**Pneumatic two-jaw parallel gripper, 20 mm bore class**

**Who needs it and why**
- Machine builders fit it to pick-and-place robots and assembly stations. They need a slim gripper that holds parts from outside or inside.

**Performance**
- Total stroke 8 mm, both jaws moving together about the centre
- Closing force 58.9 N, both jaws together, at 6 bar with 40 mm fingers
- Payload 0.6 kg at 6 bar
- One stroke in 0.01 s without fingers; up to 20 cycles a minute
- Repeatability 0.05 mm along the travel

**Size and mass**
- At most 42 x 32 x 76 mm, jaws included, in any position
- At most 230 g without fingers

**Supply and surroundings**
- Dry, filtered air at 3 to 7 bar from the customer's 5/2 valve and throttles
- Clean indoor machines, any mounting attitude

**Must fit**
- Base: 23 H7 locating recess, 1.5 mm deep; four M4 threads on a 30 mm circle at 45°
- Both broad faces: two M6 threads, 24 mm apart and 34 mm above the base; M5 screws must also pass right through
- Fingers: two M4 threads in each jaw, 10 mm apart and 4 mm below its end
- Two M5 air ports on one narrow side
- Standard T-slot cylinder switches, sold separately, on both narrow sides

**Volume and cost**
- 1,000 a year
- Works cost at most €130

**Our shop**
- We make pneumatic components, with our own machining, grinding and assembly. Regular suppliers do castings, extrusions, sheet metal, mouldings, heat treatment, coatings and printed goods.

**Design reasoning**

**What a 40 mm finger does to a small gripper**

A 20 mm piston with a 10 mm rod gives, at 6 bar, 0.6 × π/4 × 20² = 188 N pushing and 0.6 × π/4 × (20² − 10²) = 141 N pulling. The worst load is gripping from inside at 7 bar, when the piston pushes with 220 N. The hard part is the tipping moment of the long fingers, so guiding comes first.

**Layout**

1. **One piston and two bell cranks.** The rod lifts or lowers the inner arms and the upper arms move the jaws, so one piston keeps both jaws centred. Wedge hooks would also fit, but they slide over their whole stroke under full load. The input arm is 10 mm and the output arm 9 mm, so a 4.7 mm piston stroke moves each jaw 4.23 mm. Halving the output arm would double the force, but also the piston stroke. That adds at least 4.7 mm of cylinder for force that only a 0.6 kg part held by friction alone would need.

2. **Pulling closes the jaws.** With the inner arms beside the rod, pushing opens. Closing has the weaker 141 N, which without friction is 141 × 10/9 / 2 = 78 N a jaw. That is ample for the 58.9 N asked of both together.

3. **Jaws that pass each other.** Two jaws end to end in a 42 mm body, with 8 mm kept for travel, get 17 mm of guide each. Here each jaw has a side plate 33.5 mm long, one along each channel wall, so both use nearly the whole body. Each plate rolls on two rollers 20 mm apart. At 7 bar a jaw pushes with 220/2 × 10/9 = 122 N. The finger's end is 55 mm above the rollers and the drive pin 9 mm, so at mid-stroke each roller carries 122 × 46/20 = 281 N. With the jaws closed, the lever's tilt raises one to about 306 N.

4. **Rollers, not slides or ball rails.** With a friction coefficient of 0.1, a roller turning on a pin half its diameter drags like a slide at 0.05. Sliding guides would still grip, but waste twice as much. Miniature ball rails run easier still, but would take too much of the €130.

5. **Two pins do two jobs.** Each 2.97 mm hinge pin is a lever's pivot and the axle of two rollers. As a simple beam across the 17 mm channel, with the lever's √(110² + 122²)/cos 13° = 169 N at its middle, it sees 169 × 17/4 / 2.57 = 279 MPa. The rollers add at most about 150 MPa. Together that is under 430 MPa, and hardened 100Cr6 yields only above 1,500.

**Moving pieces**

6. **Jaws: 42CrMo4, milled.** The tab that takes the finger is 5 mm thick. Across its two M4 holes the stress is 122 × 35.5 / (8.92 × 5²/6) = 117 MPa. A roller presses on its slot with up to about 1,300 MPa (306 N on 2.3 mm of line), so the slots are induction hardened and ground. Nickel plating keeps off rust.

7. **Levers: 16MnCr5, case hardened.** Each inner fork passes beside the rod's flat tang and shares its cross pin. Only about 1.85 mm of pin length carries 110 N, some 1,200 MPa. Forks are ground with 0.04 mm of play.

8. **Plunger: stainless 303, piston and rod in one.** It is non-magnetic, so it does not short the sensing magnet's field. The rod runs directly in the anodised rod hole. A brass ring guides the other end, closes the seal groove and carries the magnet.

**Housing**

9. **Aluminium 7075-T6, milled from bar.** The body has about 32 cm³ of metal: 90 g in aluminium, about 250 g in steel, which alone breaks the mass limit. An extruded profile would give the switch slots free, but at full height. Their chambers reach to 12.5 mm from the centre and the M6 holes out to 15 mm, so they would meet. Milled chambers stop 1 mm below the holes. A casting tool is hard to repay at 1,000 a year, and most faces would still need machining.

10. **Hard anodised, then honed and lapped.** Bore, rod hole and channel walls are running surfaces, so no liners or bushes are needed. The channel walls are 5.5 mm thick.

11. **Air.** A 1.5 mm drilling leads from each port. At the mean speed of a 0.01 s stroke the air in it moves at 314 × 470/1.77 mm/s = 83 m/s, well below sonic. The lower drilling opens into a 21 mm undercut, so the piston seal passes its rim untouched at assembly.

12. **Cylinder end.** An aluminium cover sits on a circlip. At 7 bar it pushes with 0.7 × π/4 × 22² = 266 N. The piston stops on the bore's roof one way and on this cover the other.

**Making**

- Milled: body, jaws, levers. One jaw and one lever serve both sides, turned by 180°, which halves the fixtures.
- Turned from bar: plunger, magnet bracket, end cover, hinge pins, rollers. Pins and rollers are hardened and ground.
- Die cut: polyester label.
- Printed: an instruction sheet for each box, on fingers, check valves and the mounting screws' torque, still to be written.
- Bought: dowels, M2.5 set screws, nitrile O-rings, neodymium ring, E-ring, circlip. Plain O-rings serve the cost aim.
- No cables or hoses: switches bring their own leads, and the customer's hoses screw into the M5 ports.

**Assembly, with jaws that overlap**

1. Fold the rod seal into its groove.
2. Press the cross pin into the plunger; fit seal, bracket, magnet and E-ring. The 8 mm pin passes through the 10 mm rod hole.
3. Insert the piston from the base, then the cover with its O-ring, and the circlip.
4. Press a link pin into each jaw; add its lever and two rollers.
5. With the piston down, slide each jaw in from its end of the channel. Overlapping jaws cannot be lowered in one after the other.
6. Push in the hinge pins, nose first. Their tapers lift rollers and levers into line.
7. Tighten four set screws on the pins' necks, with removable thread locker. Test, then apply the label.

For service, the pins push out through the walls and the jaws slide out. The seals come out through the base.

**Check against the brief**

| Target | Verdict |
|---|---|
| 20 mm bore | Met |
| 8 mm stroke | Not yet shown: 4.23 mm a jaw less about 0.12 of play gives 2 × (4.7 × 0.9 − 0.12) = 8.22. A piston stroke of 4.6 mm would give 8.04, and miss it if 0.03 mm short, so the cover's pocket is 2.6 mm deep, not 2.5. 8 mm needs 4.58, so the tolerances from roof to cover may take 0.12 mm, and must be added up before release; to be tested |
| 58.9 N closing | Met by estimate: about 54 N a jaw after friction, 108 N together; to be tested |
| 0.6 kg payload | Not met by friction alone: at 6 bar, 2 × 54 × 0.1 = 10.8 N of friction against 5.9 N of weight is 1.8 times, under the usual 2. Fingers for 0.6 kg must also support the part by its shape, and the instruction sheet must say so. This stays open: the buyer must agree to such fingers, or an 8 mm output arm, with 5.3 mm of piston stroke, must raise the ratio to just over 2; fast moves to be tested |
| 0.01 s a stroke, 20 cycles a minute | To be tested |
| 0.05 mm repeatability | To be tested |
| 42 x 32 x 76 mm | Met: 38 x 28 x 68.5; the jaws stay within the body's length |
| 230 g | Met: about 200 g |
| 3 to 7 bar | At 7, the tab's 117 MPa, even tripled by the threads' notches, is 351 against the 650 or so at which tempered 42CrMo4 yields. Fatigue of tab and hardened contacts must be worked out before release; the body's strength and easy starting at 3 are to be tested |
| Any attitude, clean machines | Met: all pieces are held captive; the open linkage relies on clean air around it |
| Base, face, finger, port and switch interfaces | Met: the M6 threads are cored at 5.1 mm, so that M5 screws pass; the switches' signal is to be tested |
| 1,000 a year | Not yet shown: bar stock, no casting or extrusion tools, but our machine hours must be worked out |
| €130 | Not costed, which must be done before release; shared jaws and levers, plain O-rings and rollers serve it |

Weak points:
- A 40 mm finger can rock sideways by an estimated 0.38 mm, because the jaw needs 0.07 mm of side play.
- Screws in the broad faces draw the channel in by an estimated 0.05 mm, so overtightening can bind the jaws. The highest safe torque must be worked out and go on the instruction sheet.
- There is no cushion. The customer's throttles must soften the stops, more so with long fingers. What blow the roof and cover can take is still to be calculated.
- The linkage has no wiper or cover against dirt.

One thing I do not accept: the grip is lost when air fails, and the part can drop. The instruction sheet must therefore require a pilot-operated check valve with a hand vent in each of the customer's air lines, close to the gripper, and venting of both before service; its holding time and effect on the 0.01 s stroke are to be tested, and the buyer has yet to be asked for these valves.

design.py (build123d, millimetres) builds the pieces and their assembly, and ends with product, the parts list, where each made piece names the folder of its shop programs. Its other words: bodies: what moves as one, the first standing still; joins: how the copies of a body hold; joints: a tree, each at 0 in the pose drawn; flexible: thin and springy; stops: copies that meet at the end of a range; loops: pins that close a linkage; couples: gears, screws, belts and cables; order: each copy with the way it comes from, and how far; show: about six seconds of the product at work; along: threaded on before the wire is fixed; part_of: the larger machine; yearly: how many are made in a year; spec: the ratings, loads, sizes and flows of such a product; drives: what moves each axis; tools: tool points with their payload.

FILE: design.py

from math import atan, cos, degrees, pi, radians, sin, tan

from build123d import *


# Body
BODY_L, BODY_W, BODY_H = 38, 28, 59
BODY_CORNER = 1.5
BODY_EDGE = 0.4
CHANNEL_W, CHANNEL_DEPTH = 17, 20.5
FLOOR_Z = BODY_H - CHANNEL_DEPTH
MOUTH = 0.3  # lead-in chamfer of holes and slots
PITCH = {2.5: 0.45, 4: 0.7, 5: 0.8, 6: 1}  # ISO metric coarse threads

# Mounting holes in both broad faces: M6, with counterbores for ISO 4762 M5 through bolts
MOUNT_X, MOUNT_Z = 12, 34
MOUNT_THREAD = 6  # cored at 5.1, so that M5 screws pass
CBORE_D, CBORE_DEPTH = 9, 5

# Base: 23 H7 locating recess and four M4 holes on a pitch circle
RECESS_D, RECESS_DEPTH = 23, 1.5
BASE_PCD, BASE_ANGLE = 30, 45
BASE_THREAD, BASE_THREAD_DEPTH = 4, 12
BASE_CORE, BASE_CORE_DEPTH = 3.3, 14

# Air ports for M5 fittings: the lower one opens the jaws, the upper one closes them
PORT_Y, PORT_ZS = -6, (11, 27)
PORT_THREAD, PORT_THREAD_DEPTH = 5, 5
PORT_CORE, PORT_CORE_DEPTH = 4.2, 6.5
AIRWAY_D, AIRWAY_DEPTH = 1.5, 12

# Switch slots in both narrow sides: the standard T-slot, for cylinder switches such as Festo SMT-8M and Sick MZT8
SWITCH_Y = 1.5
SWITCH_W, SWITCH_TOP, SWITCH_EDGE = 5.2, 33, 0.4
SWITCH_DEPTH = 2.1  # lips kept thin, so that the chamber takes a switch's whole height and clears the cylinder
CHAMBER_W, CHAMBER_DEPTH, CHAMBER_TOP = 6.5, 4.4, 30  # behind the lips

# Label
LABEL_L, LABEL_H, LABEL_R, LABEL_T = 26, 15.5, 4, 0.3
LABEL_Z = 12.5
LABEL_GAP, LABEL_DEPTH, LABEL_RIM = 0.25, 0.5, 0.2

# Cylinder; bore and rod hole are honed to these sizes and Ra 0.3 after anodising
BORE_D, ROOF_Z = 20, 28
ROD_HOLE_D = 10
SEAT_D = 22
SEAL_LEAD, SEAL_LEAD_ANGLE = 0.5, 30  # chamfers that an O-ring passes
SEAL_LEAD_L = SEAL_LEAD / tan(radians(SEAL_LEAD_ANGLE))

# The lower airway opens into an undercut wider than the piston seal, which so passes its rim untouched
UNDERCUT_D = BORE_D + 2 * SEAL_LEAD
UNDERCUT_TOP = PORT_ZS[0] + AIRWAY_D / 2 + 0.5

# O-rings as bore and cord; their grooves squeeze the sliding ones by 11% and the cover's by 17%
ROD_SEAL = (9.8, 1.9)  # JIS B 2401 P10
PISTON_SEAL = (15.6, 2.4)  # BS 4518 0156-24
COVER_SEAL = (17.8, 2.4)  # JIS B 2401 P18
ROD_GLAND_D, ROD_GLAND_W, ROD_GLAND_Z = 13.35, 2.5, 30
GLAND_W = 3.2
PISTON_GLAND_D, COVER_GLAND_D = 15.75, 18

# Circlip DIN 472 22 x 1 and its groove
CIRCLIP_D, CIRCLIP_T, CIRCLIP_GROOVE_W, CIRCLIP_Z = 23, 1, 1.1, 3
CIRCLIP_BACK, CIRCLIP_TAPER = 2.5, 0.6
CIRCLIP_LUG, CIRCLIP_EYE, CIRCLIP_LUG_ANGLE = 4, 2, 22

# End cover
COVER_D, COVER_H = SEAT_D - 0.1, 6
COVER_POCKET_D, COVER_POCKET_DEPTH = 12.5, 2.6
COVER_Z = CIRCLIP_Z + CIRCLIP_T
CIRCLIP_TOP = CIRCLIP_Z + CIRCLIP_GROOVE_W
SEAT_TOP = CIRCLIP_TOP + COVER_H

# Linkage: the hinge pins' distance from the rod is the levers' input arm
HINGE_X, HINGE_Z = 10, 45
LINK_ARM = 9
PISTON_STROKE, PISTON_RISE = 4.7, 2.3  # the rise is from level inner arms to the bore's roof, where the jaws are open
JAW_STROKE = PISTON_STROKE * LINK_ARM / HINGE_X  # the play of the forks and the pivot takes about half of what is over the rated stroke
JAW_OUT = PISTON_RISE * LINK_ARM / HINGE_X  # of each open jaw, from its place with level arms
TILT = degrees(atan(JAW_OUT / LINK_ARM))  # of each lever, with the jaws open
SWING = TILT + degrees(atan((JAW_STROKE - JAW_OUT) / LINK_ARM))  # of each lever, from open to closed

# Hinge pins and their ISO 4026 M2.5 set screws
HINGE_HOLE_D = 3
HINGE_PIN_D, HINGE_PIN_L = HINGE_HOLE_D - 0.03, BODY_W - 0.2
NECK_D, NECK_L = 2.6, 2.5
HINGE_NOSE = 0.6  # lead-in at the back end, which goes in first
SET_Y = (BODY_W + CHANNEL_W) / 4
SET_THREAD, SET_L, SET_POINT_D, SET_KEY, SET_KEY_DEPTH = 2.5, 4, 1.9, 1.3, 1.6
SET_CLEAR_D, SET_CLEAR_DEPTH = 2.7, 7  # plain above the thread, depth
SET_THREAD_DEPTH, SET_CORE, SET_CORE_DEPTH = 14.5, 2.05, 16

# Hardened dowels to ISO 8734, pressed into holes reamed under size
LINK_PIN_D, LINK_PIN_L = 3, 16
PLUNGER_PIN_D, PLUNGER_PIN_L = 3, 8
PRESS = 0.02

# Jaw, at mid-stroke, from the point midway between the hinge pins; each tab has two M4 holes for a finger
JAW_W = CHANNEL_W - 0.08  # ground; its nickel leaves 0.07 of play between the channel's lapped walls, which the mounting screws draw inward
JAW_HALF_L, HEAD_L = 16.75, 14.5
SHOULDER_Z, BRIDGE_T, LEG_T = 15, 3.5, 3
TAB_T, TAB_H, TAB_CORNER, TAB_FILLET = 5, 8.5, 0.6, 0.5
FINGER_THREAD, FINGER_PITCH, FINGER_DROP, FINGER_MOUTH = 4, 10, 4, 0.2
FLOOR_GAP = 0.4  # under plate and lever, which stand on the channel's floor until the hinge pins lift them
PLATE_BOTTOM, PLATE_TOP, LEG_BOTTOM = FLOOR_Z + FLOOR_GAP - HINGE_Z, 5.5, 6
PLATE_LEAD = 0.6  # lead-ins of the plate's lower corners and of its inner face
PLATE_FILLET, LEG_CHAMFER, LEG_RELIEF = 2, 2, 0.1
TRACK_W, TRACK_RUN = 6, 4.5  # roller slots, whose ends seat the rollers for the hinge pins
JAW_EDGE = 0.3
GRIP_X = HEAD_L - JAW_HALF_L
TAB_BACK, TAB_TOP = GRIP_X - TAB_T, SHOULDER_Z + TAB_H
FINGER_YS, FINGER_Z = (-FINGER_PITCH / 2, FINGER_PITCH / 2), TAB_TOP - FINGER_DROP
JAW_INSIDE = JAW_W - 2 * LEG_T

# Guide roller
ROLLER_D, ROLLER_W, ROLLER_EDGE = TRACK_W - 0.04, LEG_T - 0.1, 0.3
ROLLER_Y = (JAW_W - LEG_T) / 2

# Lever, from its pivot, with +x toward the rod
LEVER_W = JAW_INSIDE - 0.02  # ground; it holds the two jaws' plates against their walls
LEVER_TOP, LEVER_BOTTOM = 10.5, -3.5
LEVER_BACK = [(-2.8, LEVER_TOP), (-4.2, 8.8), (-4.5, 7), (-4, -0.5), (-4.5, LEVER_BOTTOM)]
HUB_FACE, FORK_TOP = 4, 3.5
FORK_TIP, FORK_W, FORK_FILLET, STEP_FILLET = 12, 3.6, 1.5, 0.5
FORK_PLAY, FORK_ROOT = 0.04, 0.2  # play across a fork, and room behind its pin at mid-stroke
PIVOT_MOUTH = 0.5
HEEL_Z, HEEL_HALF, HEEL_ROOT, HEEL_FILLET = -6, 1.2, 3.2, 3.5  # the foot that it stands on at assembly
LEVER_OUTLINE = [(FORK_TIP, LEVER_BOTTOM), (FORK_TIP, FORK_TOP), (HUB_FACE, FORK_TOP), (HUB_FACE, LEVER_TOP), *LEVER_BACK,
                 (-HEEL_HALF, HEEL_Z), (HEEL_HALF, HEEL_Z), (HEEL_ROOT, LEVER_BOTTOM)]
# Each fork as its angle, the centre of its root, its tip and its gap
INNER_FORK = (0, HINGE_X - FORK_ROOT, FORK_TIP, PLUNGER_PIN_D + FORK_PLAY)
UPPER_FORK = (90, LINK_ARM - FORK_ROOT, LEVER_TOP, LINK_PIN_D + FORK_PLAY)

# Plunger, from the face that meets the bore's roof
ROD_D = ROD_HOLE_D - 0.04
RELIEF_W, RELIEF_DEPTH = 1, 0.2
COLLAR_D, COLLAR_H = 14, 1
FLANGE_D, FLANGE_T = BORE_D - 0.2, 1.7
PLUNGER_PIN_Z = HINGE_Z + PISTON_RISE - ROOF_Z
TANG_D, TANG_T, TANG_ABOVE, TANG_BELOW, TANG_CORNER = 9, 3.6, 3.5, 5, 0.8
TANG_TOP, TANG_ROOT = PLUNGER_PIN_Z + TANG_ABOVE, PLUNGER_PIN_Z - TANG_BELOW
GLAND_TOP = -COLLAR_H - FLANGE_T
GLAND_BOTTOM = GLAND_TOP - GLAND_W
TAIL_END = COVER_Z + COVER_H - COVER_POCKET_DEPTH + PISTON_STROKE - ROOF_Z
TURNED_EDGE = 0.3

# Magnet bracket, pressed onto the tail up to its shoulder; magnet, bonded to it; E-ring DIN 6799 8 behind both
BRACKET_D, BRACKET_BORE, BRACKET_T = BORE_D - 0.1, 10, 3.5
TAIL_D, PILOT_D = BRACKET_BORE + 0.03, BRACKET_BORE - 0.1  # the press seat, and the tail's end that leads the bracket to it
MAGNET_D, MAGNET_BORE, MAGNET_T = 19, 12, 2  # each within 0.1
SPIGOT_D, SPIGOT_L, SPIGOT_EDGE = MAGNET_BORE - 0.2, MAGNET_T + 0.4, 0.1  # the spigot keeps the E-ring off the magnet
E_GROOVE_D, E_RING_D, E_RING_T, E_GROOVE_W = 8, 16, 1, 1.05
E_MOUTH, E_RELIEF_D, E_RELIEF_ANGLE = 6.5, 11.5, 50
STACK_PLAY = 0.1  # lets the E-ring in under the spigot
BRACKET_Z = GLAND_BOTTOM - BRACKET_T
MAGNET_Z = BRACKET_Z - MAGNET_T
E_GROOVE_TOP = BRACKET_Z - SPIGOT_L - STACK_PLAY

# Ratings
WORKING_BAR, HIGHEST_BAR = 6, 7
RATED_STROKE, STROKE_SECONDS = 4, 0.01  # of each jaw
FINGER_REACH = 40  # of the longest fingers, from the jaws' shoulders
GRIP_N = 58.9  # of both jaws together: closing, at the working pressure, with the longest fingers

ON_BASE = (Align.CENTER, Align.CENTER, Align.MIN)

HINGE_XS, MOUNT_XS = (-HINGE_X, HINGE_X), (-MOUNT_X, MOUNT_X)
SET_HOLES = [(x, y) for x in HINGE_XS for y in (-SET_Y, SET_Y)]
BASE_HOLES = [(BASE_PCD / 2 * cos(radians(a)), BASE_PCD / 2 * sin(radians(a))) for a in range(BASE_ANGLE, 360, 90)]


def facing(origin, normal):
    """A place on a face, with z pointing out of the metal."""
    return Plane(origin, z_dir=normal).location


def chamfered_hole(d, depth, mouth=MOUTH):
    CounterSinkHole(d / 2, d / 2 + mouth, depth, counter_sink_angle=90)


def half_section(points):
    """The outline of a round piece as (radius, z), to be revolved about z."""
    with BuildSketch(Plane.XZ) as section:
        with BuildLine():
            Polyline(points, close=True)
        make_face()
    return section.sketch


def side_view(points, y):
    """An outline as (x, z) that lies at y, to be extruded along y."""
    with BuildSketch(Plane.XZ.offset(-y)) as view:
        with BuildLine():
            Polyline(points, close=True)
        make_face()
    return view.sketch


def switch_slot(side, depth, width, top):
    """A round-ended slot that runs up from the base, depth inside the narrow side at -x or +x."""
    with BuildSketch(Plane.YZ.offset(side * (BODY_L / 2 - depth))) as slot:
        with Locations((SWITCH_Y, 0)):
            SlotOverall(2 * top, width, rotation=90)
    return slot.sketch


def channel_mouth(side, depth):
    """The outline of the channel's lead-in, depth inside the narrow side at -x or +x."""
    with BuildSketch(Plane.YZ.offset(side * (BODY_L / 2 - depth))) as mouth:
        with Locations((0, BODY_H)):
            Rectangle(CHANNEL_W + 2 * (MOUTH - depth), 2 * (CHANNEL_DEPTH + MOUTH - depth))
    return mouth.sketch


def label_recess(depth, wider=0):
    """The outline of the label's recess, depth inside the front face."""
    gap = LABEL_GAP + wider
    with BuildSketch(Plane.XZ.offset(BODY_W / 2 - depth)) as recess:
        with Locations((0, LABEL_Z)):
            RectangleRounded(LABEL_L + 2 * gap, LABEL_H + 2 * gap, LABEL_R + gap)
    return recess.sketch


def make_body():
    with BuildPart() as body:
        with BuildSketch() as outline:
            Rectangle(BODY_L, BODY_W)
            chamfer(outline.vertices(), BODY_CORNER)
        extrude(amount=BODY_H)
        levels = body.edges().group_by(Axis.Z)
        chamfer(levels[0] + levels[-1], BODY_EDGE)

        # Channel for the jaws and levers, with lead-ins along its top and at both ends
        wall = CHANNEL_W / 2
        with BuildSketch(Plane.YZ):
            with BuildLine():
                Polyline((0, FLOOR_Z), (wall, FLOOR_Z), (wall, BODY_H - MOUTH), (wall + MOUTH, BODY_H), (0, BODY_H), close=True)
            make_face()
            mirror(about=Plane.YZ)
        extrude(amount=BODY_L / 2, both=True, mode=Mode.SUBTRACT)
        for side in (-1, 1):
            loft([channel_mouth(side, 0), channel_mouth(side, MOUTH)], ruled=True, mode=Mode.SUBTRACT)

        # Locating recess, circlip groove, cover seat, undercut, bore, rod hole and rod seal groove; every step that squeezes a seal is a cone
        recess, seat, bore, rod = RECESS_D / 2, SEAT_D / 2, BORE_D / 2, ROD_HOLE_D / 2
        cylinder = half_section([
            (0, 0), (recess + MOUTH, 0), (recess, MOUTH), (recess, RECESS_DEPTH),
            (seat, RECESS_DEPTH + SEAL_LEAD_L), (seat, CIRCLIP_Z), (CIRCLIP_D / 2, CIRCLIP_Z),
            (CIRCLIP_D / 2, CIRCLIP_TOP), (seat, CIRCLIP_TOP + SEAL_LEAD_L), (seat, SEAT_TOP),
            (UNDERCUT_D / 2, SEAT_TOP), (UNDERCUT_D / 2, UNDERCUT_TOP), (bore, UNDERCUT_TOP + SEAL_LEAD_L), (bore, ROOF_Z),
            (rod + SEAL_LEAD, ROOF_Z), (rod, ROOF_Z + SEAL_LEAD_L),
            (rod, ROD_GLAND_Z), (ROD_GLAND_D / 2, ROD_GLAND_Z),
            (ROD_GLAND_D / 2, ROD_GLAND_Z + ROD_GLAND_W), (rod, ROD_GLAND_Z + ROD_GLAND_W),
            (rod, FLOOR_Z), (0, FLOOR_Z)])
        revolve(cylinder, Axis.Z, mode=Mode.SUBTRACT)

        # Mounting holes and hinge pin holes, alike in both broad faces
        for side in (-1, 1):
            y, out = side * BODY_W / 2, (0, side, 0)
            with Locations([facing((x, y, MOUNT_Z), out) for x in MOUNT_XS]):
                chamfered_hole(CBORE_D, CBORE_DEPTH)
                with Locations((0, 0, -CBORE_DEPTH)):
                    chamfered_hole(MOUNT_THREAD, BODY_W / 2)
            with Locations([facing((x, y, HINGE_Z), out) for x in HINGE_XS]):
                chamfered_hole(HINGE_HOLE_D, BODY_W / 2)

        # Set screw holes, down the walls onto the hinge pins
        with Locations([(x, y, BODY_H) for x, y in SET_HOLES]):
            chamfered_hole(SET_CLEAR_D, SET_CLEAR_DEPTH)
            Hole(SET_THREAD / 2, SET_THREAD_DEPTH)
            Hole(SET_CORE / 2, SET_CORE_DEPTH)

        # Tapped holes in the base
        with Locations([facing((x, y, 0), (0, 0, -1)) for x, y in BASE_HOLES]):
            chamfered_hole(BASE_THREAD, BASE_THREAD_DEPTH)
            Hole(BASE_CORE / 2, BASE_CORE_DEPTH)

        # Ports, and the airways from them to either side of the piston
        with Locations([facing((-BODY_L / 2, PORT_Y, z), (-1, 0, 0)) for z in PORT_ZS]):
            chamfered_hole(PORT_THREAD, PORT_THREAD_DEPTH)
            Hole(PORT_CORE / 2, PORT_CORE_DEPTH)
            Hole(AIRWAY_D / 2, AIRWAY_DEPTH)

        # Switch slots with chamfered lips
        for side in (-1, 1):
            inward = (-side, 0, 0)
            loft([switch_slot(side, 0, SWITCH_W + 2 * SWITCH_EDGE, SWITCH_TOP + SWITCH_EDGE),
                  switch_slot(side, SWITCH_EDGE, SWITCH_W, SWITCH_TOP)], ruled=True, mode=Mode.SUBTRACT)
            extrude(switch_slot(side, 0, SWITCH_W, SWITCH_TOP), SWITCH_DEPTH, dir=inward, mode=Mode.SUBTRACT)
            extrude(switch_slot(side, SWITCH_DEPTH, CHAMBER_W, CHAMBER_TOP), CHAMBER_DEPTH, dir=inward, mode=Mode.SUBTRACT)

        # Label recess with a chamfered rim
        extrude(label_recess(0), LABEL_DEPTH, dir=(0, 1, 0), mode=Mode.SUBTRACT)
        loft([label_recess(0, LABEL_RIM), label_recess(LABEL_RIM)], ruled=True, mode=Mode.SUBTRACT)
    return body.part


def make_jaw():
    """Tab, bridge, short leg at +y and slotted plate at -y."""
    with BuildPart() as jaw:
        with BuildSketch(Plane.XZ) as profile:
            with BuildLine():
                Polyline((-JAW_HALF_L, PLATE_BOTTOM), (JAW_HALF_L, PLATE_BOTTOM), (JAW_HALF_L, PLATE_TOP), (GRIP_X, PLATE_TOP),
                         (GRIP_X, TAB_TOP), (TAB_BACK, TAB_TOP), (TAB_BACK, SHOULDER_Z), (-JAW_HALF_L, SHOULDER_Z), close=True)
            make_face()
            fillet(profile.vertices().sort_by_distance((GRIP_X, PLATE_TOP))[0], PLATE_FILLET)
            fillet(profile.vertices().sort_by_distance((TAB_BACK, SHOULDER_Z))[0], TAB_FILLET)
        extrude(amount=JAW_W / 2, both=True)

        # Broken edges down the tab's back, along the shoulder, down both ends and along the tab's top
        shoulder = jaw.edges().filter_by(Axis.X).filter_by_position(Axis.Z, SHOULDER_Z - 0.1, SHOULDER_Z + 0.1)
        uprights = jaw.edges().filter_by(Axis.Z).group_by(Axis.X)
        chamfer(shoulder + uprights[0] + uprights[-1], JAW_EDGE)
        with BuildSketch(Plane.YZ):
            with Locations([(side * JAW_W / 2, TAB_TOP) for side in (-1, 1)]):
                RegularPolygon(TAB_CORNER, 4)
        extrude(amount=JAW_HALF_L, both=True, mode=Mode.SUBTRACT)

        # Only the plate runs the whole length; the other jaw's plate passes under the short leg
        beside_plate = side_view([
            (-JAW_HALF_L, PLATE_BOTTOM), (JAW_HALF_L, PLATE_BOTTOM), (JAW_HALF_L, LEG_BOTTOM + LEG_CHAMFER),
            (GRIP_X, LEG_BOTTOM + LEG_CHAMFER), (GRIP_X - LEG_CHAMFER, LEG_BOTTOM), (-JAW_HALF_L, LEG_BOTTOM)], -JAW_INSIDE / 2)
        extrude(beside_plate, JAW_W, dir=(0, 1, 0), mode=Mode.SUBTRACT)

        # Room for the lever under the bridge; it bears on the plate and clears the short leg
        with Locations((0, LEG_RELIEF / 2, PLATE_BOTTOM)):
            Box(2 * JAW_HALF_L, JAW_INSIDE + LEG_RELIEF, SHOULDER_Z - BRIDGE_T - PLATE_BOTTOM, align=ON_BASE, mode=Mode.SUBTRACT)

        # Lead-ins that take the plate onto the channel's floor and past the other jaw's lever
        with BuildSketch(Plane.XZ):
            with Locations([(side * JAW_HALF_L, PLATE_BOTTOM) for side in (-1, 1)]):
                RegularPolygon(PLATE_LEAD, 4)
        extrude(amount=JAW_W, mode=Mode.SUBTRACT)
        with BuildSketch(Plane.XY.offset(PLATE_BOTTOM)):
            with Locations((JAW_HALF_L, -JAW_INSIDE / 2)):
                RegularPolygon(PLATE_LEAD, 4)
        extrude(amount=PLATE_TOP - PLATE_BOTTOM, mode=Mode.SUBTRACT)

        # Roller slots
        with BuildSketch(Plane.XZ):
            with Locations([(x, 0) for x in HINGE_XS]):
                SlotCenterToCenter(TRACK_RUN, TRACK_W)
        extrude(amount=JAW_W, mode=Mode.SUBTRACT)
        chamfer([edge for slot in jaw.faces().sort_by(Axis.Y)[0].inner_wires() for edge in slot.edges()], MOUTH)

        # Link pin hole through both legs
        with Locations([facing((-HINGE_X, side * JAW_W / 2, LINK_ARM), (0, side, 0)) for side in (-1, 1)]):
            chamfered_hole(LINK_PIN_D - PRESS, JAW_W / 2)

        # Finger holes
        for x, out in ((TAB_BACK, -1), (GRIP_X, 1)):
            with Locations([facing((x, y, FINGER_Z), (out, 0, 0)) for y in FINGER_YS]):
                chamfered_hole(FINGER_THREAD, TAB_T, FINGER_MOUTH)
    return jaw.part


def make_lever():
    """Bell crank: the upper fork takes a jaw's link pin, the stepped inner fork the plunger pin."""
    with BuildPart() as lever:
        with BuildSketch(Plane.XZ) as profile:
            with BuildLine():
                Polyline(LEVER_OUTLINE, close=True)
            make_face()
            fillet(profile.vertices().sort_by_distance((HUB_FACE, FORK_TOP))[0], FORK_FILLET)
            fillet(profile.vertices().sort_by_distance((HEEL_ROOT, LEVER_BOTTOM))[0], HEEL_FILLET)

            # Fork gaps with lead-ins at their mouths
            for angle, root, tip, gap in (INNER_FORK, UPPER_FORK):
                with PolarLocations(tip, 1, angle):
                    SlotCenterToCenter(2 * (tip - root), gap, mode=Mode.SUBTRACT)
                    RegularPolygon(gap / 2 + MOUTH, 4, mode=Mode.SUBTRACT)
        extrude(amount=LEVER_W / 2, both=True)

        # The inner fork passes beside the plunger's tang
        with BuildSketch():
            with Locations((HUB_FACE, LEVER_W / 2 - FORK_W)):
                RectangleRounded(FORK_TIP, LEVER_W, STEP_FILLET, align=(Align.MIN, Align.MAX))
        extrude(amount=LEVER_TOP, both=True, mode=Mode.SUBTRACT)

        with Locations([facing((0, side * LEVER_W / 2, 0), (0, side, 0)) for side in (-1, 1)]):
            chamfered_hole(HINGE_HOLE_D, LEVER_W / 2, PIVOT_MOUTH)
    return lever.part


def make_plunger():
    """Tang, rod, stop collar, piston flange, seal seat and grooved tail in one piece."""
    tang, rod, flange, tail, pilot, edge = TANG_D / 2, ROD_D / 2, FLANGE_D / 2, TAIL_D / 2, PILOT_D / 2, TURNED_EDGE
    with BuildPart() as plunger:
        revolve(half_section([
            (0, TANG_TOP), (tang - TANG_CORNER, TANG_TOP), (tang, TANG_TOP - TANG_CORNER),
            (tang, TANG_ROOT), (rod, TANG_ROOT - (rod - tang) / tan(radians(SEAL_LEAD_ANGLE))),
            (rod, RELIEF_W), (rod - RELIEF_DEPTH, RELIEF_W), (rod - RELIEF_DEPTH, 0),
            (COLLAR_D / 2, 0), (COLLAR_D / 2, -COLLAR_H),
            (flange - MOUTH, -COLLAR_H), (flange, -COLLAR_H - MOUTH), (flange, GLAND_TOP + edge), (flange - edge, GLAND_TOP),
            (PISTON_GLAND_D / 2, GLAND_TOP), (PISTON_GLAND_D / 2, GLAND_BOTTOM + edge), (PISTON_GLAND_D / 2 - edge, GLAND_BOTTOM),
            (tail, GLAND_BOTTOM), (tail, E_GROOVE_TOP), (E_GROOVE_D / 2, E_GROOVE_TOP),
            (E_GROOVE_D / 2, E_GROOVE_TOP - E_GROOVE_W), (pilot, E_GROOVE_TOP - E_GROOVE_W),
            (pilot, TAIL_END + MOUTH), (pilot - MOUTH, TAIL_END), (0, TAIL_END)]), Axis.Z)

        # Flats of the tang
        with Locations([(0, side * (TANG_T + ROD_D) / 2, TANG_ROOT) for side in (-1, 1)]):
            Box(2 * ROD_D, ROD_D, TANG_ABOVE + TANG_BELOW, align=ON_BASE, mode=Mode.SUBTRACT)

        with Locations(facing((0, -TANG_T / 2, PLUNGER_PIN_Z), (0, -1, 0))):
            chamfered_hole(PLUNGER_PIN_D - PRESS, TANG_T + 1)
    return plunger.part


def make_magnet_bracket():
    """Closes the piston seal's groove and guides the piston; its spigot, below z = 0, centres the magnet."""
    outer, bore, spigot, edge = BRACKET_D / 2, BRACKET_BORE / 2, SPIGOT_D / 2, TURNED_EDGE
    with BuildPart() as bracket:
        revolve(half_section([
            (bore, SPIGOT_EDGE - SPIGOT_L), (bore + SPIGOT_EDGE, -SPIGOT_L), (spigot - edge, -SPIGOT_L), (spigot, edge - SPIGOT_L),
            (spigot, 0), (outer - edge, 0), (outer, edge), (outer, BRACKET_T - edge), (outer - edge, BRACKET_T),
            (bore + MOUTH, BRACKET_T), (bore, BRACKET_T - MOUTH)]), Axis.Z)
    return bracket.part


def make_end_cover():
    with BuildPart() as cover:
        Cylinder(COVER_D / 2, COVER_H, align=ON_BASE)
        chamfer(cover.edges().filter_by(GeomType.CIRCLE), MOUTH)

        # O-ring groove
        with BuildSketch(Plane.XY.offset(COVER_H / 2)):
            Circle(COVER_D)
            Circle(COVER_GLAND_D / 2, mode=Mode.SUBTRACT)
        extrude(amount=GLAND_W / 2, both=True, mode=Mode.SUBTRACT)

        # Pocket whose floor stops the plunger's tail
        with Locations((0, 0, COVER_H)):
            Hole(COVER_POCKET_D / 2, COVER_POCKET_DEPTH)
        chamfer(cover.edges().group_by(Axis.Z)[-1].sort_by(SortBy.RADIUS)[0], MOUTH)
    return cover.part


def make_hinge_pin():
    with BuildPart() as pin:
        Cylinder(HINGE_PIN_D / 2, HINGE_PIN_L)
        chamfer(pin.edges().sort_by(Axis.Z)[-1], MOUTH)
        chamfer(pin.edges().sort_by(Axis.Z)[0], HINGE_NOSE)

        # Necks for the set screws
        with BuildSketch(Plane.XY.offset(-SET_Y), Plane.XY.offset(SET_Y)):
            Circle(HINGE_PIN_D)
            Circle(NECK_D / 2, mode=Mode.SUBTRACT)
        extrude(amount=NECK_L / 2, both=True, mode=Mode.SUBTRACT)
    return pin.part


def make_guide_roller():
    with BuildPart() as roller:
        Cylinder(ROLLER_D / 2, ROLLER_W)
        Hole(HINGE_HOLE_D / 2)
        chamfer(roller.edges().filter_by(GeomType.CIRCLE), ROLLER_EDGE)
    return roller.part


def make_label():
    with BuildPart() as label:
        with BuildSketch():
            RectangleRounded(LABEL_L, LABEL_H, LABEL_R)
        extrude(amount=LABEL_T)
    return label.part


def make_dowel(d, length):
    with BuildPart() as dowel:
        Cylinder(d / 2, length)
        chamfer(dowel.edges().filter_by(GeomType.CIRCLE), d / 10)
    return dowel.part


def make_set_screw():
    with BuildPart() as screw:
        Cylinder(SET_THREAD / 2, SET_L, align=(Align.CENTER, Align.CENTER, Align.MAX))
        chamfer(screw.edges().sort_by(Axis.Z)[0], (SET_THREAD - SET_POINT_D) / 2)
        with BuildSketch():
            RegularPolygon(SET_KEY / 2, 6, major_radius=False)
        extrude(amount=-SET_KEY_DEPTH, mode=Mode.SUBTRACT)
    return screw.part


def make_o_ring(bore, cord):
    with BuildPart() as ring:
        Torus((bore + cord) / 2, cord / 2)
    return ring.part


def make_magnet():
    with BuildPart() as magnet:
        Cylinder(MAGNET_D / 2, MAGNET_T, align=ON_BASE)
        Hole(MAGNET_BORE / 2)
    return magnet.part


def make_e_ring():
    """Open toward +x; it bears on its groove at the back and at both tips."""
    with BuildPart() as ring:
        with BuildSketch():
            Circle(E_RELIEF_D / 2)
            with PolarLocations(0, 3, 60):
                Polygon((0, 0), (E_RING_D, -E_RING_D * tan(radians(E_RELIEF_ANGLE / 2))), (E_RING_D, E_RING_D * tan(radians(E_RELIEF_ANGLE / 2))),
                        align=None, mode=Mode.SUBTRACT)
        reliefs = extrude(amount=E_RING_T, mode=Mode.PRIVATE)
        with BuildSketch():
            Circle(E_RING_D / 2)
            Circle(E_GROOVE_D / 2, mode=Mode.SUBTRACT)
            Rectangle(E_RING_D, E_MOUTH, align=(Align.MIN, Align.CENTER), mode=Mode.SUBTRACT)
        extrude(amount=E_RING_T)
        add(reliefs, mode=Mode.SUBTRACT)
    return ring.part


def make_circlip():
    """As it sits in its groove, with the lugs toward +x."""
    lug_circle = (SEAT_D - CIRCLIP_LUG) / 2
    with BuildPart() as clip:
        with BuildSketch():
            Circle(CIRCLIP_D / 2)
            with Locations((CIRCLIP_TAPER, 0)):
                Circle(CIRCLIP_D / 2 - CIRCLIP_BACK + CIRCLIP_TAPER, mode=Mode.SUBTRACT)
            Rectangle(CIRCLIP_D, 2 * lug_circle * sin(radians(CIRCLIP_LUG_ANGLE)), align=(Align.MIN, Align.CENTER), mode=Mode.SUBTRACT)
            with PolarLocations(lug_circle, 2, -CIRCLIP_LUG_ANGLE, 4 * CIRCLIP_LUG_ANGLE):
                Circle(CIRCLIP_LUG / 2)
                Circle(CIRCLIP_EYE / 2, mode=Mode.SUBTRACT)
        extrude(amount=CIRCLIP_T)
    return clip.part


if __name__ == "__main__":
    jaw, lever, roller = make_jaw(), make_lever(), make_guide_roller()
    hinge_pin, set_screw, link_pin = make_hinge_pin(), make_set_screw(), make_dowel(LINK_PIN_D, LINK_PIN_L)
    sides, across = (Location(), Rot(0, 0, 180)), Rot(90, 0, 0)
    piston = Pos(0, 0, ROOF_Z)
    assembly = Compound(children=[
        Location() * make_body(),  # Body-1
        Pos(0, LABEL_DEPTH - BODY_W / 2, LABEL_Z) * across * make_label(),  # Label-1
        Pos(0, 0, ROD_GLAND_Z + ROD_GLAND_W / 2) * make_o_ring(*ROD_SEAL),  # Rod seal-1
        Pos(0, 0, COVER_Z) * make_end_cover(),  # End cover-1
        Pos(0, 0, COVER_Z + COVER_H / 2) * make_o_ring(*COVER_SEAL),  # Cover seal-1
        Pos(0, 0, CIRCLIP_Z) * make_circlip(),  # Circlip-1
        piston * make_plunger(),  # Plunger-1
        piston * Pos(0, 0, PLUNGER_PIN_Z) * across * make_dowel(PLUNGER_PIN_D, PLUNGER_PIN_L),  # Plunger pin-1
        piston * Pos(0, 0, GLAND_TOP - GLAND_W / 2) * make_o_ring(*PISTON_SEAL),  # Piston seal-1
        piston * Pos(0, 0, BRACKET_Z) * make_magnet_bracket(),  # Magnet bracket-1
        piston * Pos(0, 0, MAGNET_Z) * make_magnet(),  # Magnet-1
        piston * Pos(0, 0, E_GROOVE_TOP - E_RING_T) * make_e_ring(),  # E-ring-1
        *[side * Pos(-JAW_OUT, 0, HINGE_Z) * jaw for side in sides],  # Jaw
        *[side * Pos(-HINGE_X - JAW_OUT, 0, HINGE_Z + LINK_ARM) * across * link_pin for side in sides],  # Link pin
        *[side * Pos(-HINGE_X, 0, HINGE_Z) * Rot(0, -TILT, 0) * lever for side in sides],  # Lever
        *[side * Pos(x, -ROLLER_Y, HINGE_Z) * across * roller for side in sides for x in HINGE_XS],  # Guide roller
        *[Pos(x, 0, HINGE_Z) * across * hinge_pin for x in HINGE_XS],  # Hinge pin
        *[Pos(x, y, HINGE_Z + NECK_D / 2 + SET_L) * set_screw for x, y in SET_HOLES],  # Set screw
    ])


def piston_force(bar, closing):
    """Newtons on the plunger; the rod takes its share of the area when the jaws close."""
    return round(bar / 10 * pi / 4 * (BORE_D ** 2 - closing * ROD_HOLE_D ** 2))


def tapped(d, start, end):
    return {"male": False, "d": d, "pitch": PITCH[d], "from": start, "to": end}


# Each side as its name, its number and the way in which it lies from the rod
SIDES = (("left", 1, -1), ("right", 2, 1))
ROLLERS = [(f"roller {2 * n - 1 + k}", f"Guide roller-{2 * n - 1 + k}", name, n, s, [-s * x, s * ROLLER_Y, HINGE_Z])
           for name, n, s in SIDES for k, x in enumerate(HINGE_XS)]
LEAN_COS, LEAN_SIN = cos(radians(TILT)), sin(radians(TILT))
FORK_EXIT = 1.6  # travel that frees an inner fork from the plunger pin
SPREAD_N = round(piston_force(HIGHEST_BAR, closing=False) / 2 * HINGE_X / LINK_ARM)  # on each jaw, opening, without friction

product = {
    "name": "Pneumatic parallel two-jaw gripper, 20 mm bore",
    "yearly": 1000,
    "pieces": {
        "Body": {"folder": "body", "material": "aluminium 7075-T6", "finish": "#55585b anodised aluminium", "threads": [
            *[tapped(SET_THREAD, [x, y, BODY_H - SET_CLEAR_DEPTH], [x, y, BODY_H - SET_THREAD_DEPTH]) for x, y in SET_HOLES],
            *[tapped(BASE_THREAD, [x, y, 0], [x, y, BASE_THREAD_DEPTH]) for x, y in BASE_HOLES],
            *[tapped(PORT_THREAD, [-BODY_L / 2, PORT_Y, z], [PORT_THREAD_DEPTH - BODY_L / 2, PORT_Y, z]) for z in PORT_ZS],
            *[tapped(MOUNT_THREAD, [x, CBORE_DEPTH - BODY_W / 2, MOUNT_Z], [x, BODY_W / 2 - CBORE_DEPTH, MOUNT_Z]) for x in MOUNT_XS]]},
        "Jaw": {"folder": "jaw", "material": "alloy steel 42CrMo4", "finish": "nickel", "threads": [
            tapped(FINGER_THREAD, [GRIP_X, y, FINGER_Z], [TAB_BACK, y, FINGER_Z]) for y in FINGER_YS]},
        "Lever": {"folder": "lever", "material": "case-hardening steel 16MnCr5", "finish": "#84817b steel"},
        "Plunger": {"folder": "plunger", "material": "stainless steel 303", "finish": "stainless steel"},
        "Magnet bracket": {"folder": "magnet_bracket", "material": "brass C360", "finish": "brass"},
        "End cover": {"folder": "end_cover", "material": "aluminium 6061-T6", "finish": "anodised aluminium"},
        "Hinge pin": {"folder": "hinge_pin", "material": "bearing steel 100Cr6", "finish": "steel"},
        "Guide roller": {"folder": "guide_roller", "material": "bearing steel 100Cr6", "finish": "steel"},
        "Label": {"folder": "label", "material": "PET", "finish": "black plastic"},
        "Link pin": {"bought": "hardened dowel pin ISO 8734 3x16", "material": "hardened steel", "finish": "steel", "grams": 0.9},
        "Plunger pin": {"bought": "hardened dowel pin ISO 8734 3x8", "material": "hardened steel", "finish": "steel", "grams": 0.4},
        "Set screw": {"bought": "ISO4026 M2.5x4"},
        "Rod seal": {"bought": "ORING 9.8x1.9", "material": "rubber NBR"},
        "Piston seal": {"bought": "ORING 15.6x2.4", "material": "rubber NBR"},
        "Cover seal": {"bought": "ORING 17.8x2.4", "material": "rubber NBR"},
        "Magnet": {"bought": "neodymium ring magnet 19x12x2, axially magnetised", "material": "neodymium", "finish": "nickel", "grams": 2.6},
        "E-ring": {"bought": "DIN6799 8"},
        "Circlip": {"bought": "internal circlip DIN 472 22x1", "material": "spring steel", "finish": "blackened steel", "grams": 1, "flexible": True},
    },
    "bodies": {
        "body": ["Body-1"],
        "piston": ["Plunger-1", "Plunger pin-1", "Piston seal-1", "Magnet bracket-1", "Magnet-1", "E-ring-1"],
        **{f"{name} lever": [f"Lever-{n}"] for name, n, s in SIDES},
        **{f"{name} jaw": [f"Jaw-{n}", f"Link pin-{n}"] for name, n, s in SIDES},
        **{joint: [copy] for joint, copy, *_ in ROLLERS},
    },
    "joins": [
        ["Plunger pin-1", "Plunger-1", "press"],
        ["Link pin-1", "Jaw-1", "press"],
        ["Link pin-2", "Jaw-2", "press"],
        ["Magnet bracket-1", "Plunger-1", "press"],
        ["Magnet-1", "Magnet bracket-1", "glue"],  # acrylic magnet adhesive, on face and spigot
        ["E-ring-1", "Plunger-1", "snap"],
        ["Circlip-1", "Body-1", "snap"],
        ["Label-1", "Body-1", "glue"],
        *[[f"Set screw-{n}", "Body-1", "glue"] for n in (1, 2, 3, 4)],  # removable thread locker
    ],
    "joints": [
        {"name": "piston", "type": "slide", "on": "body", "moves": "piston", "at": [0, 0, ROOF_Z], "axis": [0, 0, -1], "range": [0, PISTON_STROKE]},
        *[{"name": f"{name} lever", "type": "hinge", "on": "body", "moves": f"{name} lever",
           "at": [s * HINGE_X, 0, HINGE_Z], "axis": [0, -s, 0], "range": [0, SWING]} for name, n, s in SIDES],
        *[{"name": f"{name} jaw", "type": "slide", "on": "body", "moves": f"{name} jaw",
           "at": [0, s * ROLLER_Y, HINGE_Z], "axis": [-s, 0, 0], "range": [0, JAW_STROKE]} for name, n, s in SIDES],
        *[{"name": joint, "type": "hinge", "on": "body", "moves": joint, "at": at, "axis": [0, -s, 0]} for joint, copy, name, n, s, at in ROLLERS],
    ],
    "stops": [
        {"joint": "piston", "at": 0, "between": ["Plunger-1", "Body-1"]},
        {"joint": "piston", "at": PISTON_STROKE, "between": ["Plunger-1", "End cover-1"]},
    ],
    "loops": [
        *[{"between": [f"{name} lever", "piston"], "type": "slot", "at": [0, 0, ROOF_Z + PLUNGER_PIN_Z],
           "axis": [0, 1, 0], "along": [-s * LEAN_COS, 0, LEAN_SIN]} for name, n, s in SIDES],
        *[{"between": [f"{name} lever", f"{name} jaw"], "type": "slot", "at": [s * (HINGE_X + JAW_OUT), 0, HINGE_Z + LINK_ARM],
           "axis": [0, 1, 0], "along": [s * LEAN_SIN, 0, LEAN_COS]} for name, n, s in SIDES],
    ],
    # A roller is turned by whichever flank of its slot is loaded, so its direction changes with the load
    "couples": [{"follows": joint, "drive": f"{name} jaw", "between": [copy, f"Jaw-{n}"], "friction": True, "ratio": degrees(2 / ROLLER_D)}
                for joint, copy, name, n, s, at in ROLLERS],
    # Supply: dry air filtered to 40 um, at 3 to 7 bar, from the host's 5/2 valve, at the two M5 ports.
    # There is no cushion: the host's meter-out throttles set the speed, to no less than 0.01 s a stroke, and slower for long fingers.
    # There are no electrics: switches are ordered apart and bring their own leads.
    # The drive is rated by its closing stroke; opening gives a third more.
    "drives": [{"joint": "piston", "by": ["Body-1", "Plunger-1"], "rated": piston_force(WORKING_BAR, closing=True),
                "peak": piston_force(HIGHEST_BAR, closing=True), "speed": round(PISTON_STROKE / STROKE_SECONDS), "brake": False}],
    "tools": [{"on": "Jaw-1", "at": [GRIP_X - JAW_OUT, 0, HINGE_Z + FINGER_Z], "payload_kg": 0.6}],
    # Seals, bore and rod take pneumatic grease; forks, pins, rollers and the channel's walls take high-pressure grease.
    # On their way in, the rod seal is folded, the other O-rings are stretched and the circlip is squeezed with pliers.
    # The linkage goes in closed, with the piston pushed down onto the cover. Each jaw stands on its plate and its lever on its heel,
    # on a bench level with the channel's floor. The rollers lie against the slots' outer ends, which push them in; all drag seats them there.
    # Each jaw slides along the floor until its lever's fork bottoms on the plunger pin. Its rollers then lie 0.4 and its lever 0.6
    # from the hinge holes' axes, and the pins' noses, which catch 0.9 and 1.1, lift them into line.
    "order": [
        {"put": ["Body-1"]},
        {"put": ["Rod seal-1"], "from": [0, 0, -1], "travel": 35},
        {"group": "piston", "steps": [
            {"put": ["Plunger-1"]},
            {"put": ["Plunger pin-1"], "from": [0, -1, 0], "travel": 12},
            {"put": ["Piston seal-1"], "from": [0, 0, -1], "travel": 16},
            {"put": ["Magnet bracket-1"], "from": [0, 0, -1], "travel": 14},
            {"put": ["Magnet-1"], "from": [0, 0, -1], "travel": 10},
            {"put": ["E-ring-1"], "from": [-1, 0, 0], "travel": 20}]},
        {"put": ["@piston"], "from": [0, 0, -1], "travel": 55},
        {"group": "cover", "steps": [
            {"put": ["End cover-1"]},
            {"put": ["Cover seal-1"], "from": [0, 0, 1], "travel": 8}]},
        {"put": ["@cover"], "from": [0, 0, -1], "travel": 14},
        {"put": ["Circlip-1"], "from": [0, 0, -1], "travel": 8},
        *[step for name, n, s in SIDES for step in (
            {"group": f"{name} jaw", "steps": [
                {"put": [f"Jaw-{n}"]},
                {"put": [f"Link pin-{n}"], "from": [0, -s, 0], "travel": 20},
                {"put": [f"Lever-{n}"], "from": [-s * LEAN_SIN, 0, -LEAN_COS], "travel": 22},
                {"put": [f"Guide roller-{2 * n - 1}", f"Guide roller-{2 * n}"], "from": [0, s, 0], "travel": 6}]},
            {"put": [f"@{name} jaw"], "path": [[s * FORK_EXIT * LEAN_COS, 0, -FORK_EXIT * LEAN_SIN], [s * BODY_L, 0, 0]]})],
        {"put": ["Hinge pin-1", "Hinge pin-2"], "from": [0, -1, 0], "travel": 32},
        {"put": [f"Set screw-{n}" for n in (1, 2, 3, 4)], "from": [0, 0, 1], "travel": 26},
        {"put": ["Label-1"], "from": [0, -1, 0], "travel": 5},
    ],
    "show": [step for _ in range(2) for step in (
        {"move": {"piston": PISTON_STROKE}, "seconds": 1.5},
        {"move": {"piston": 0}, "seconds": 1.5})],
    "part_of": "pick-and-place robot",
    "spec": {
        "size": [BODY_L, BODY_W, HINGE_Z + TAB_TOP],
        "grams": 200,
        "mates": [["Body-1", "M5"], ["Body-1", "M6"], ["Body-1", "M4"], ["Body-1", f"PCD {BASE_PCD}"], ["Jaw-1", "M4"], ["Jaw-2", "M4"]],
        "work": [{"drive": "piston", "by": "fluid", "out": "left jaw", "travel": RATED_STROKE, "newtons": GRIP_N, "rated": piston_force(WORKING_BAR, closing=True)}],
        "loads": [{"in": "Body-1", "bar": HIGHEST_BAR},
                  *[{"on": f"Jaw-{n}", "newtons": SPREAD_N, "way": [-s, 0, 0], "at": [s * (JAW_OUT - TAB_BACK), 0, HINGE_Z + SHOULDER_Z + FINGER_REACH]} for name, n, s in SIDES]],
        # Each airway ends in its side of the cylinder, which exhausts through the same port
        "flows": [{"of": "air", "bar": HIGHEST_BAR, "in": [1 - BODY_L / 2, PORT_Y, z], "out": [0, COLLAR_D / 2 + 1, room], "bore": AIRWAY_D}
                  for z, room in zip(PORT_ZS, (PORT_ZS[0] + 1, ROOF_Z - COLLAR_H / 2))],
    },
}
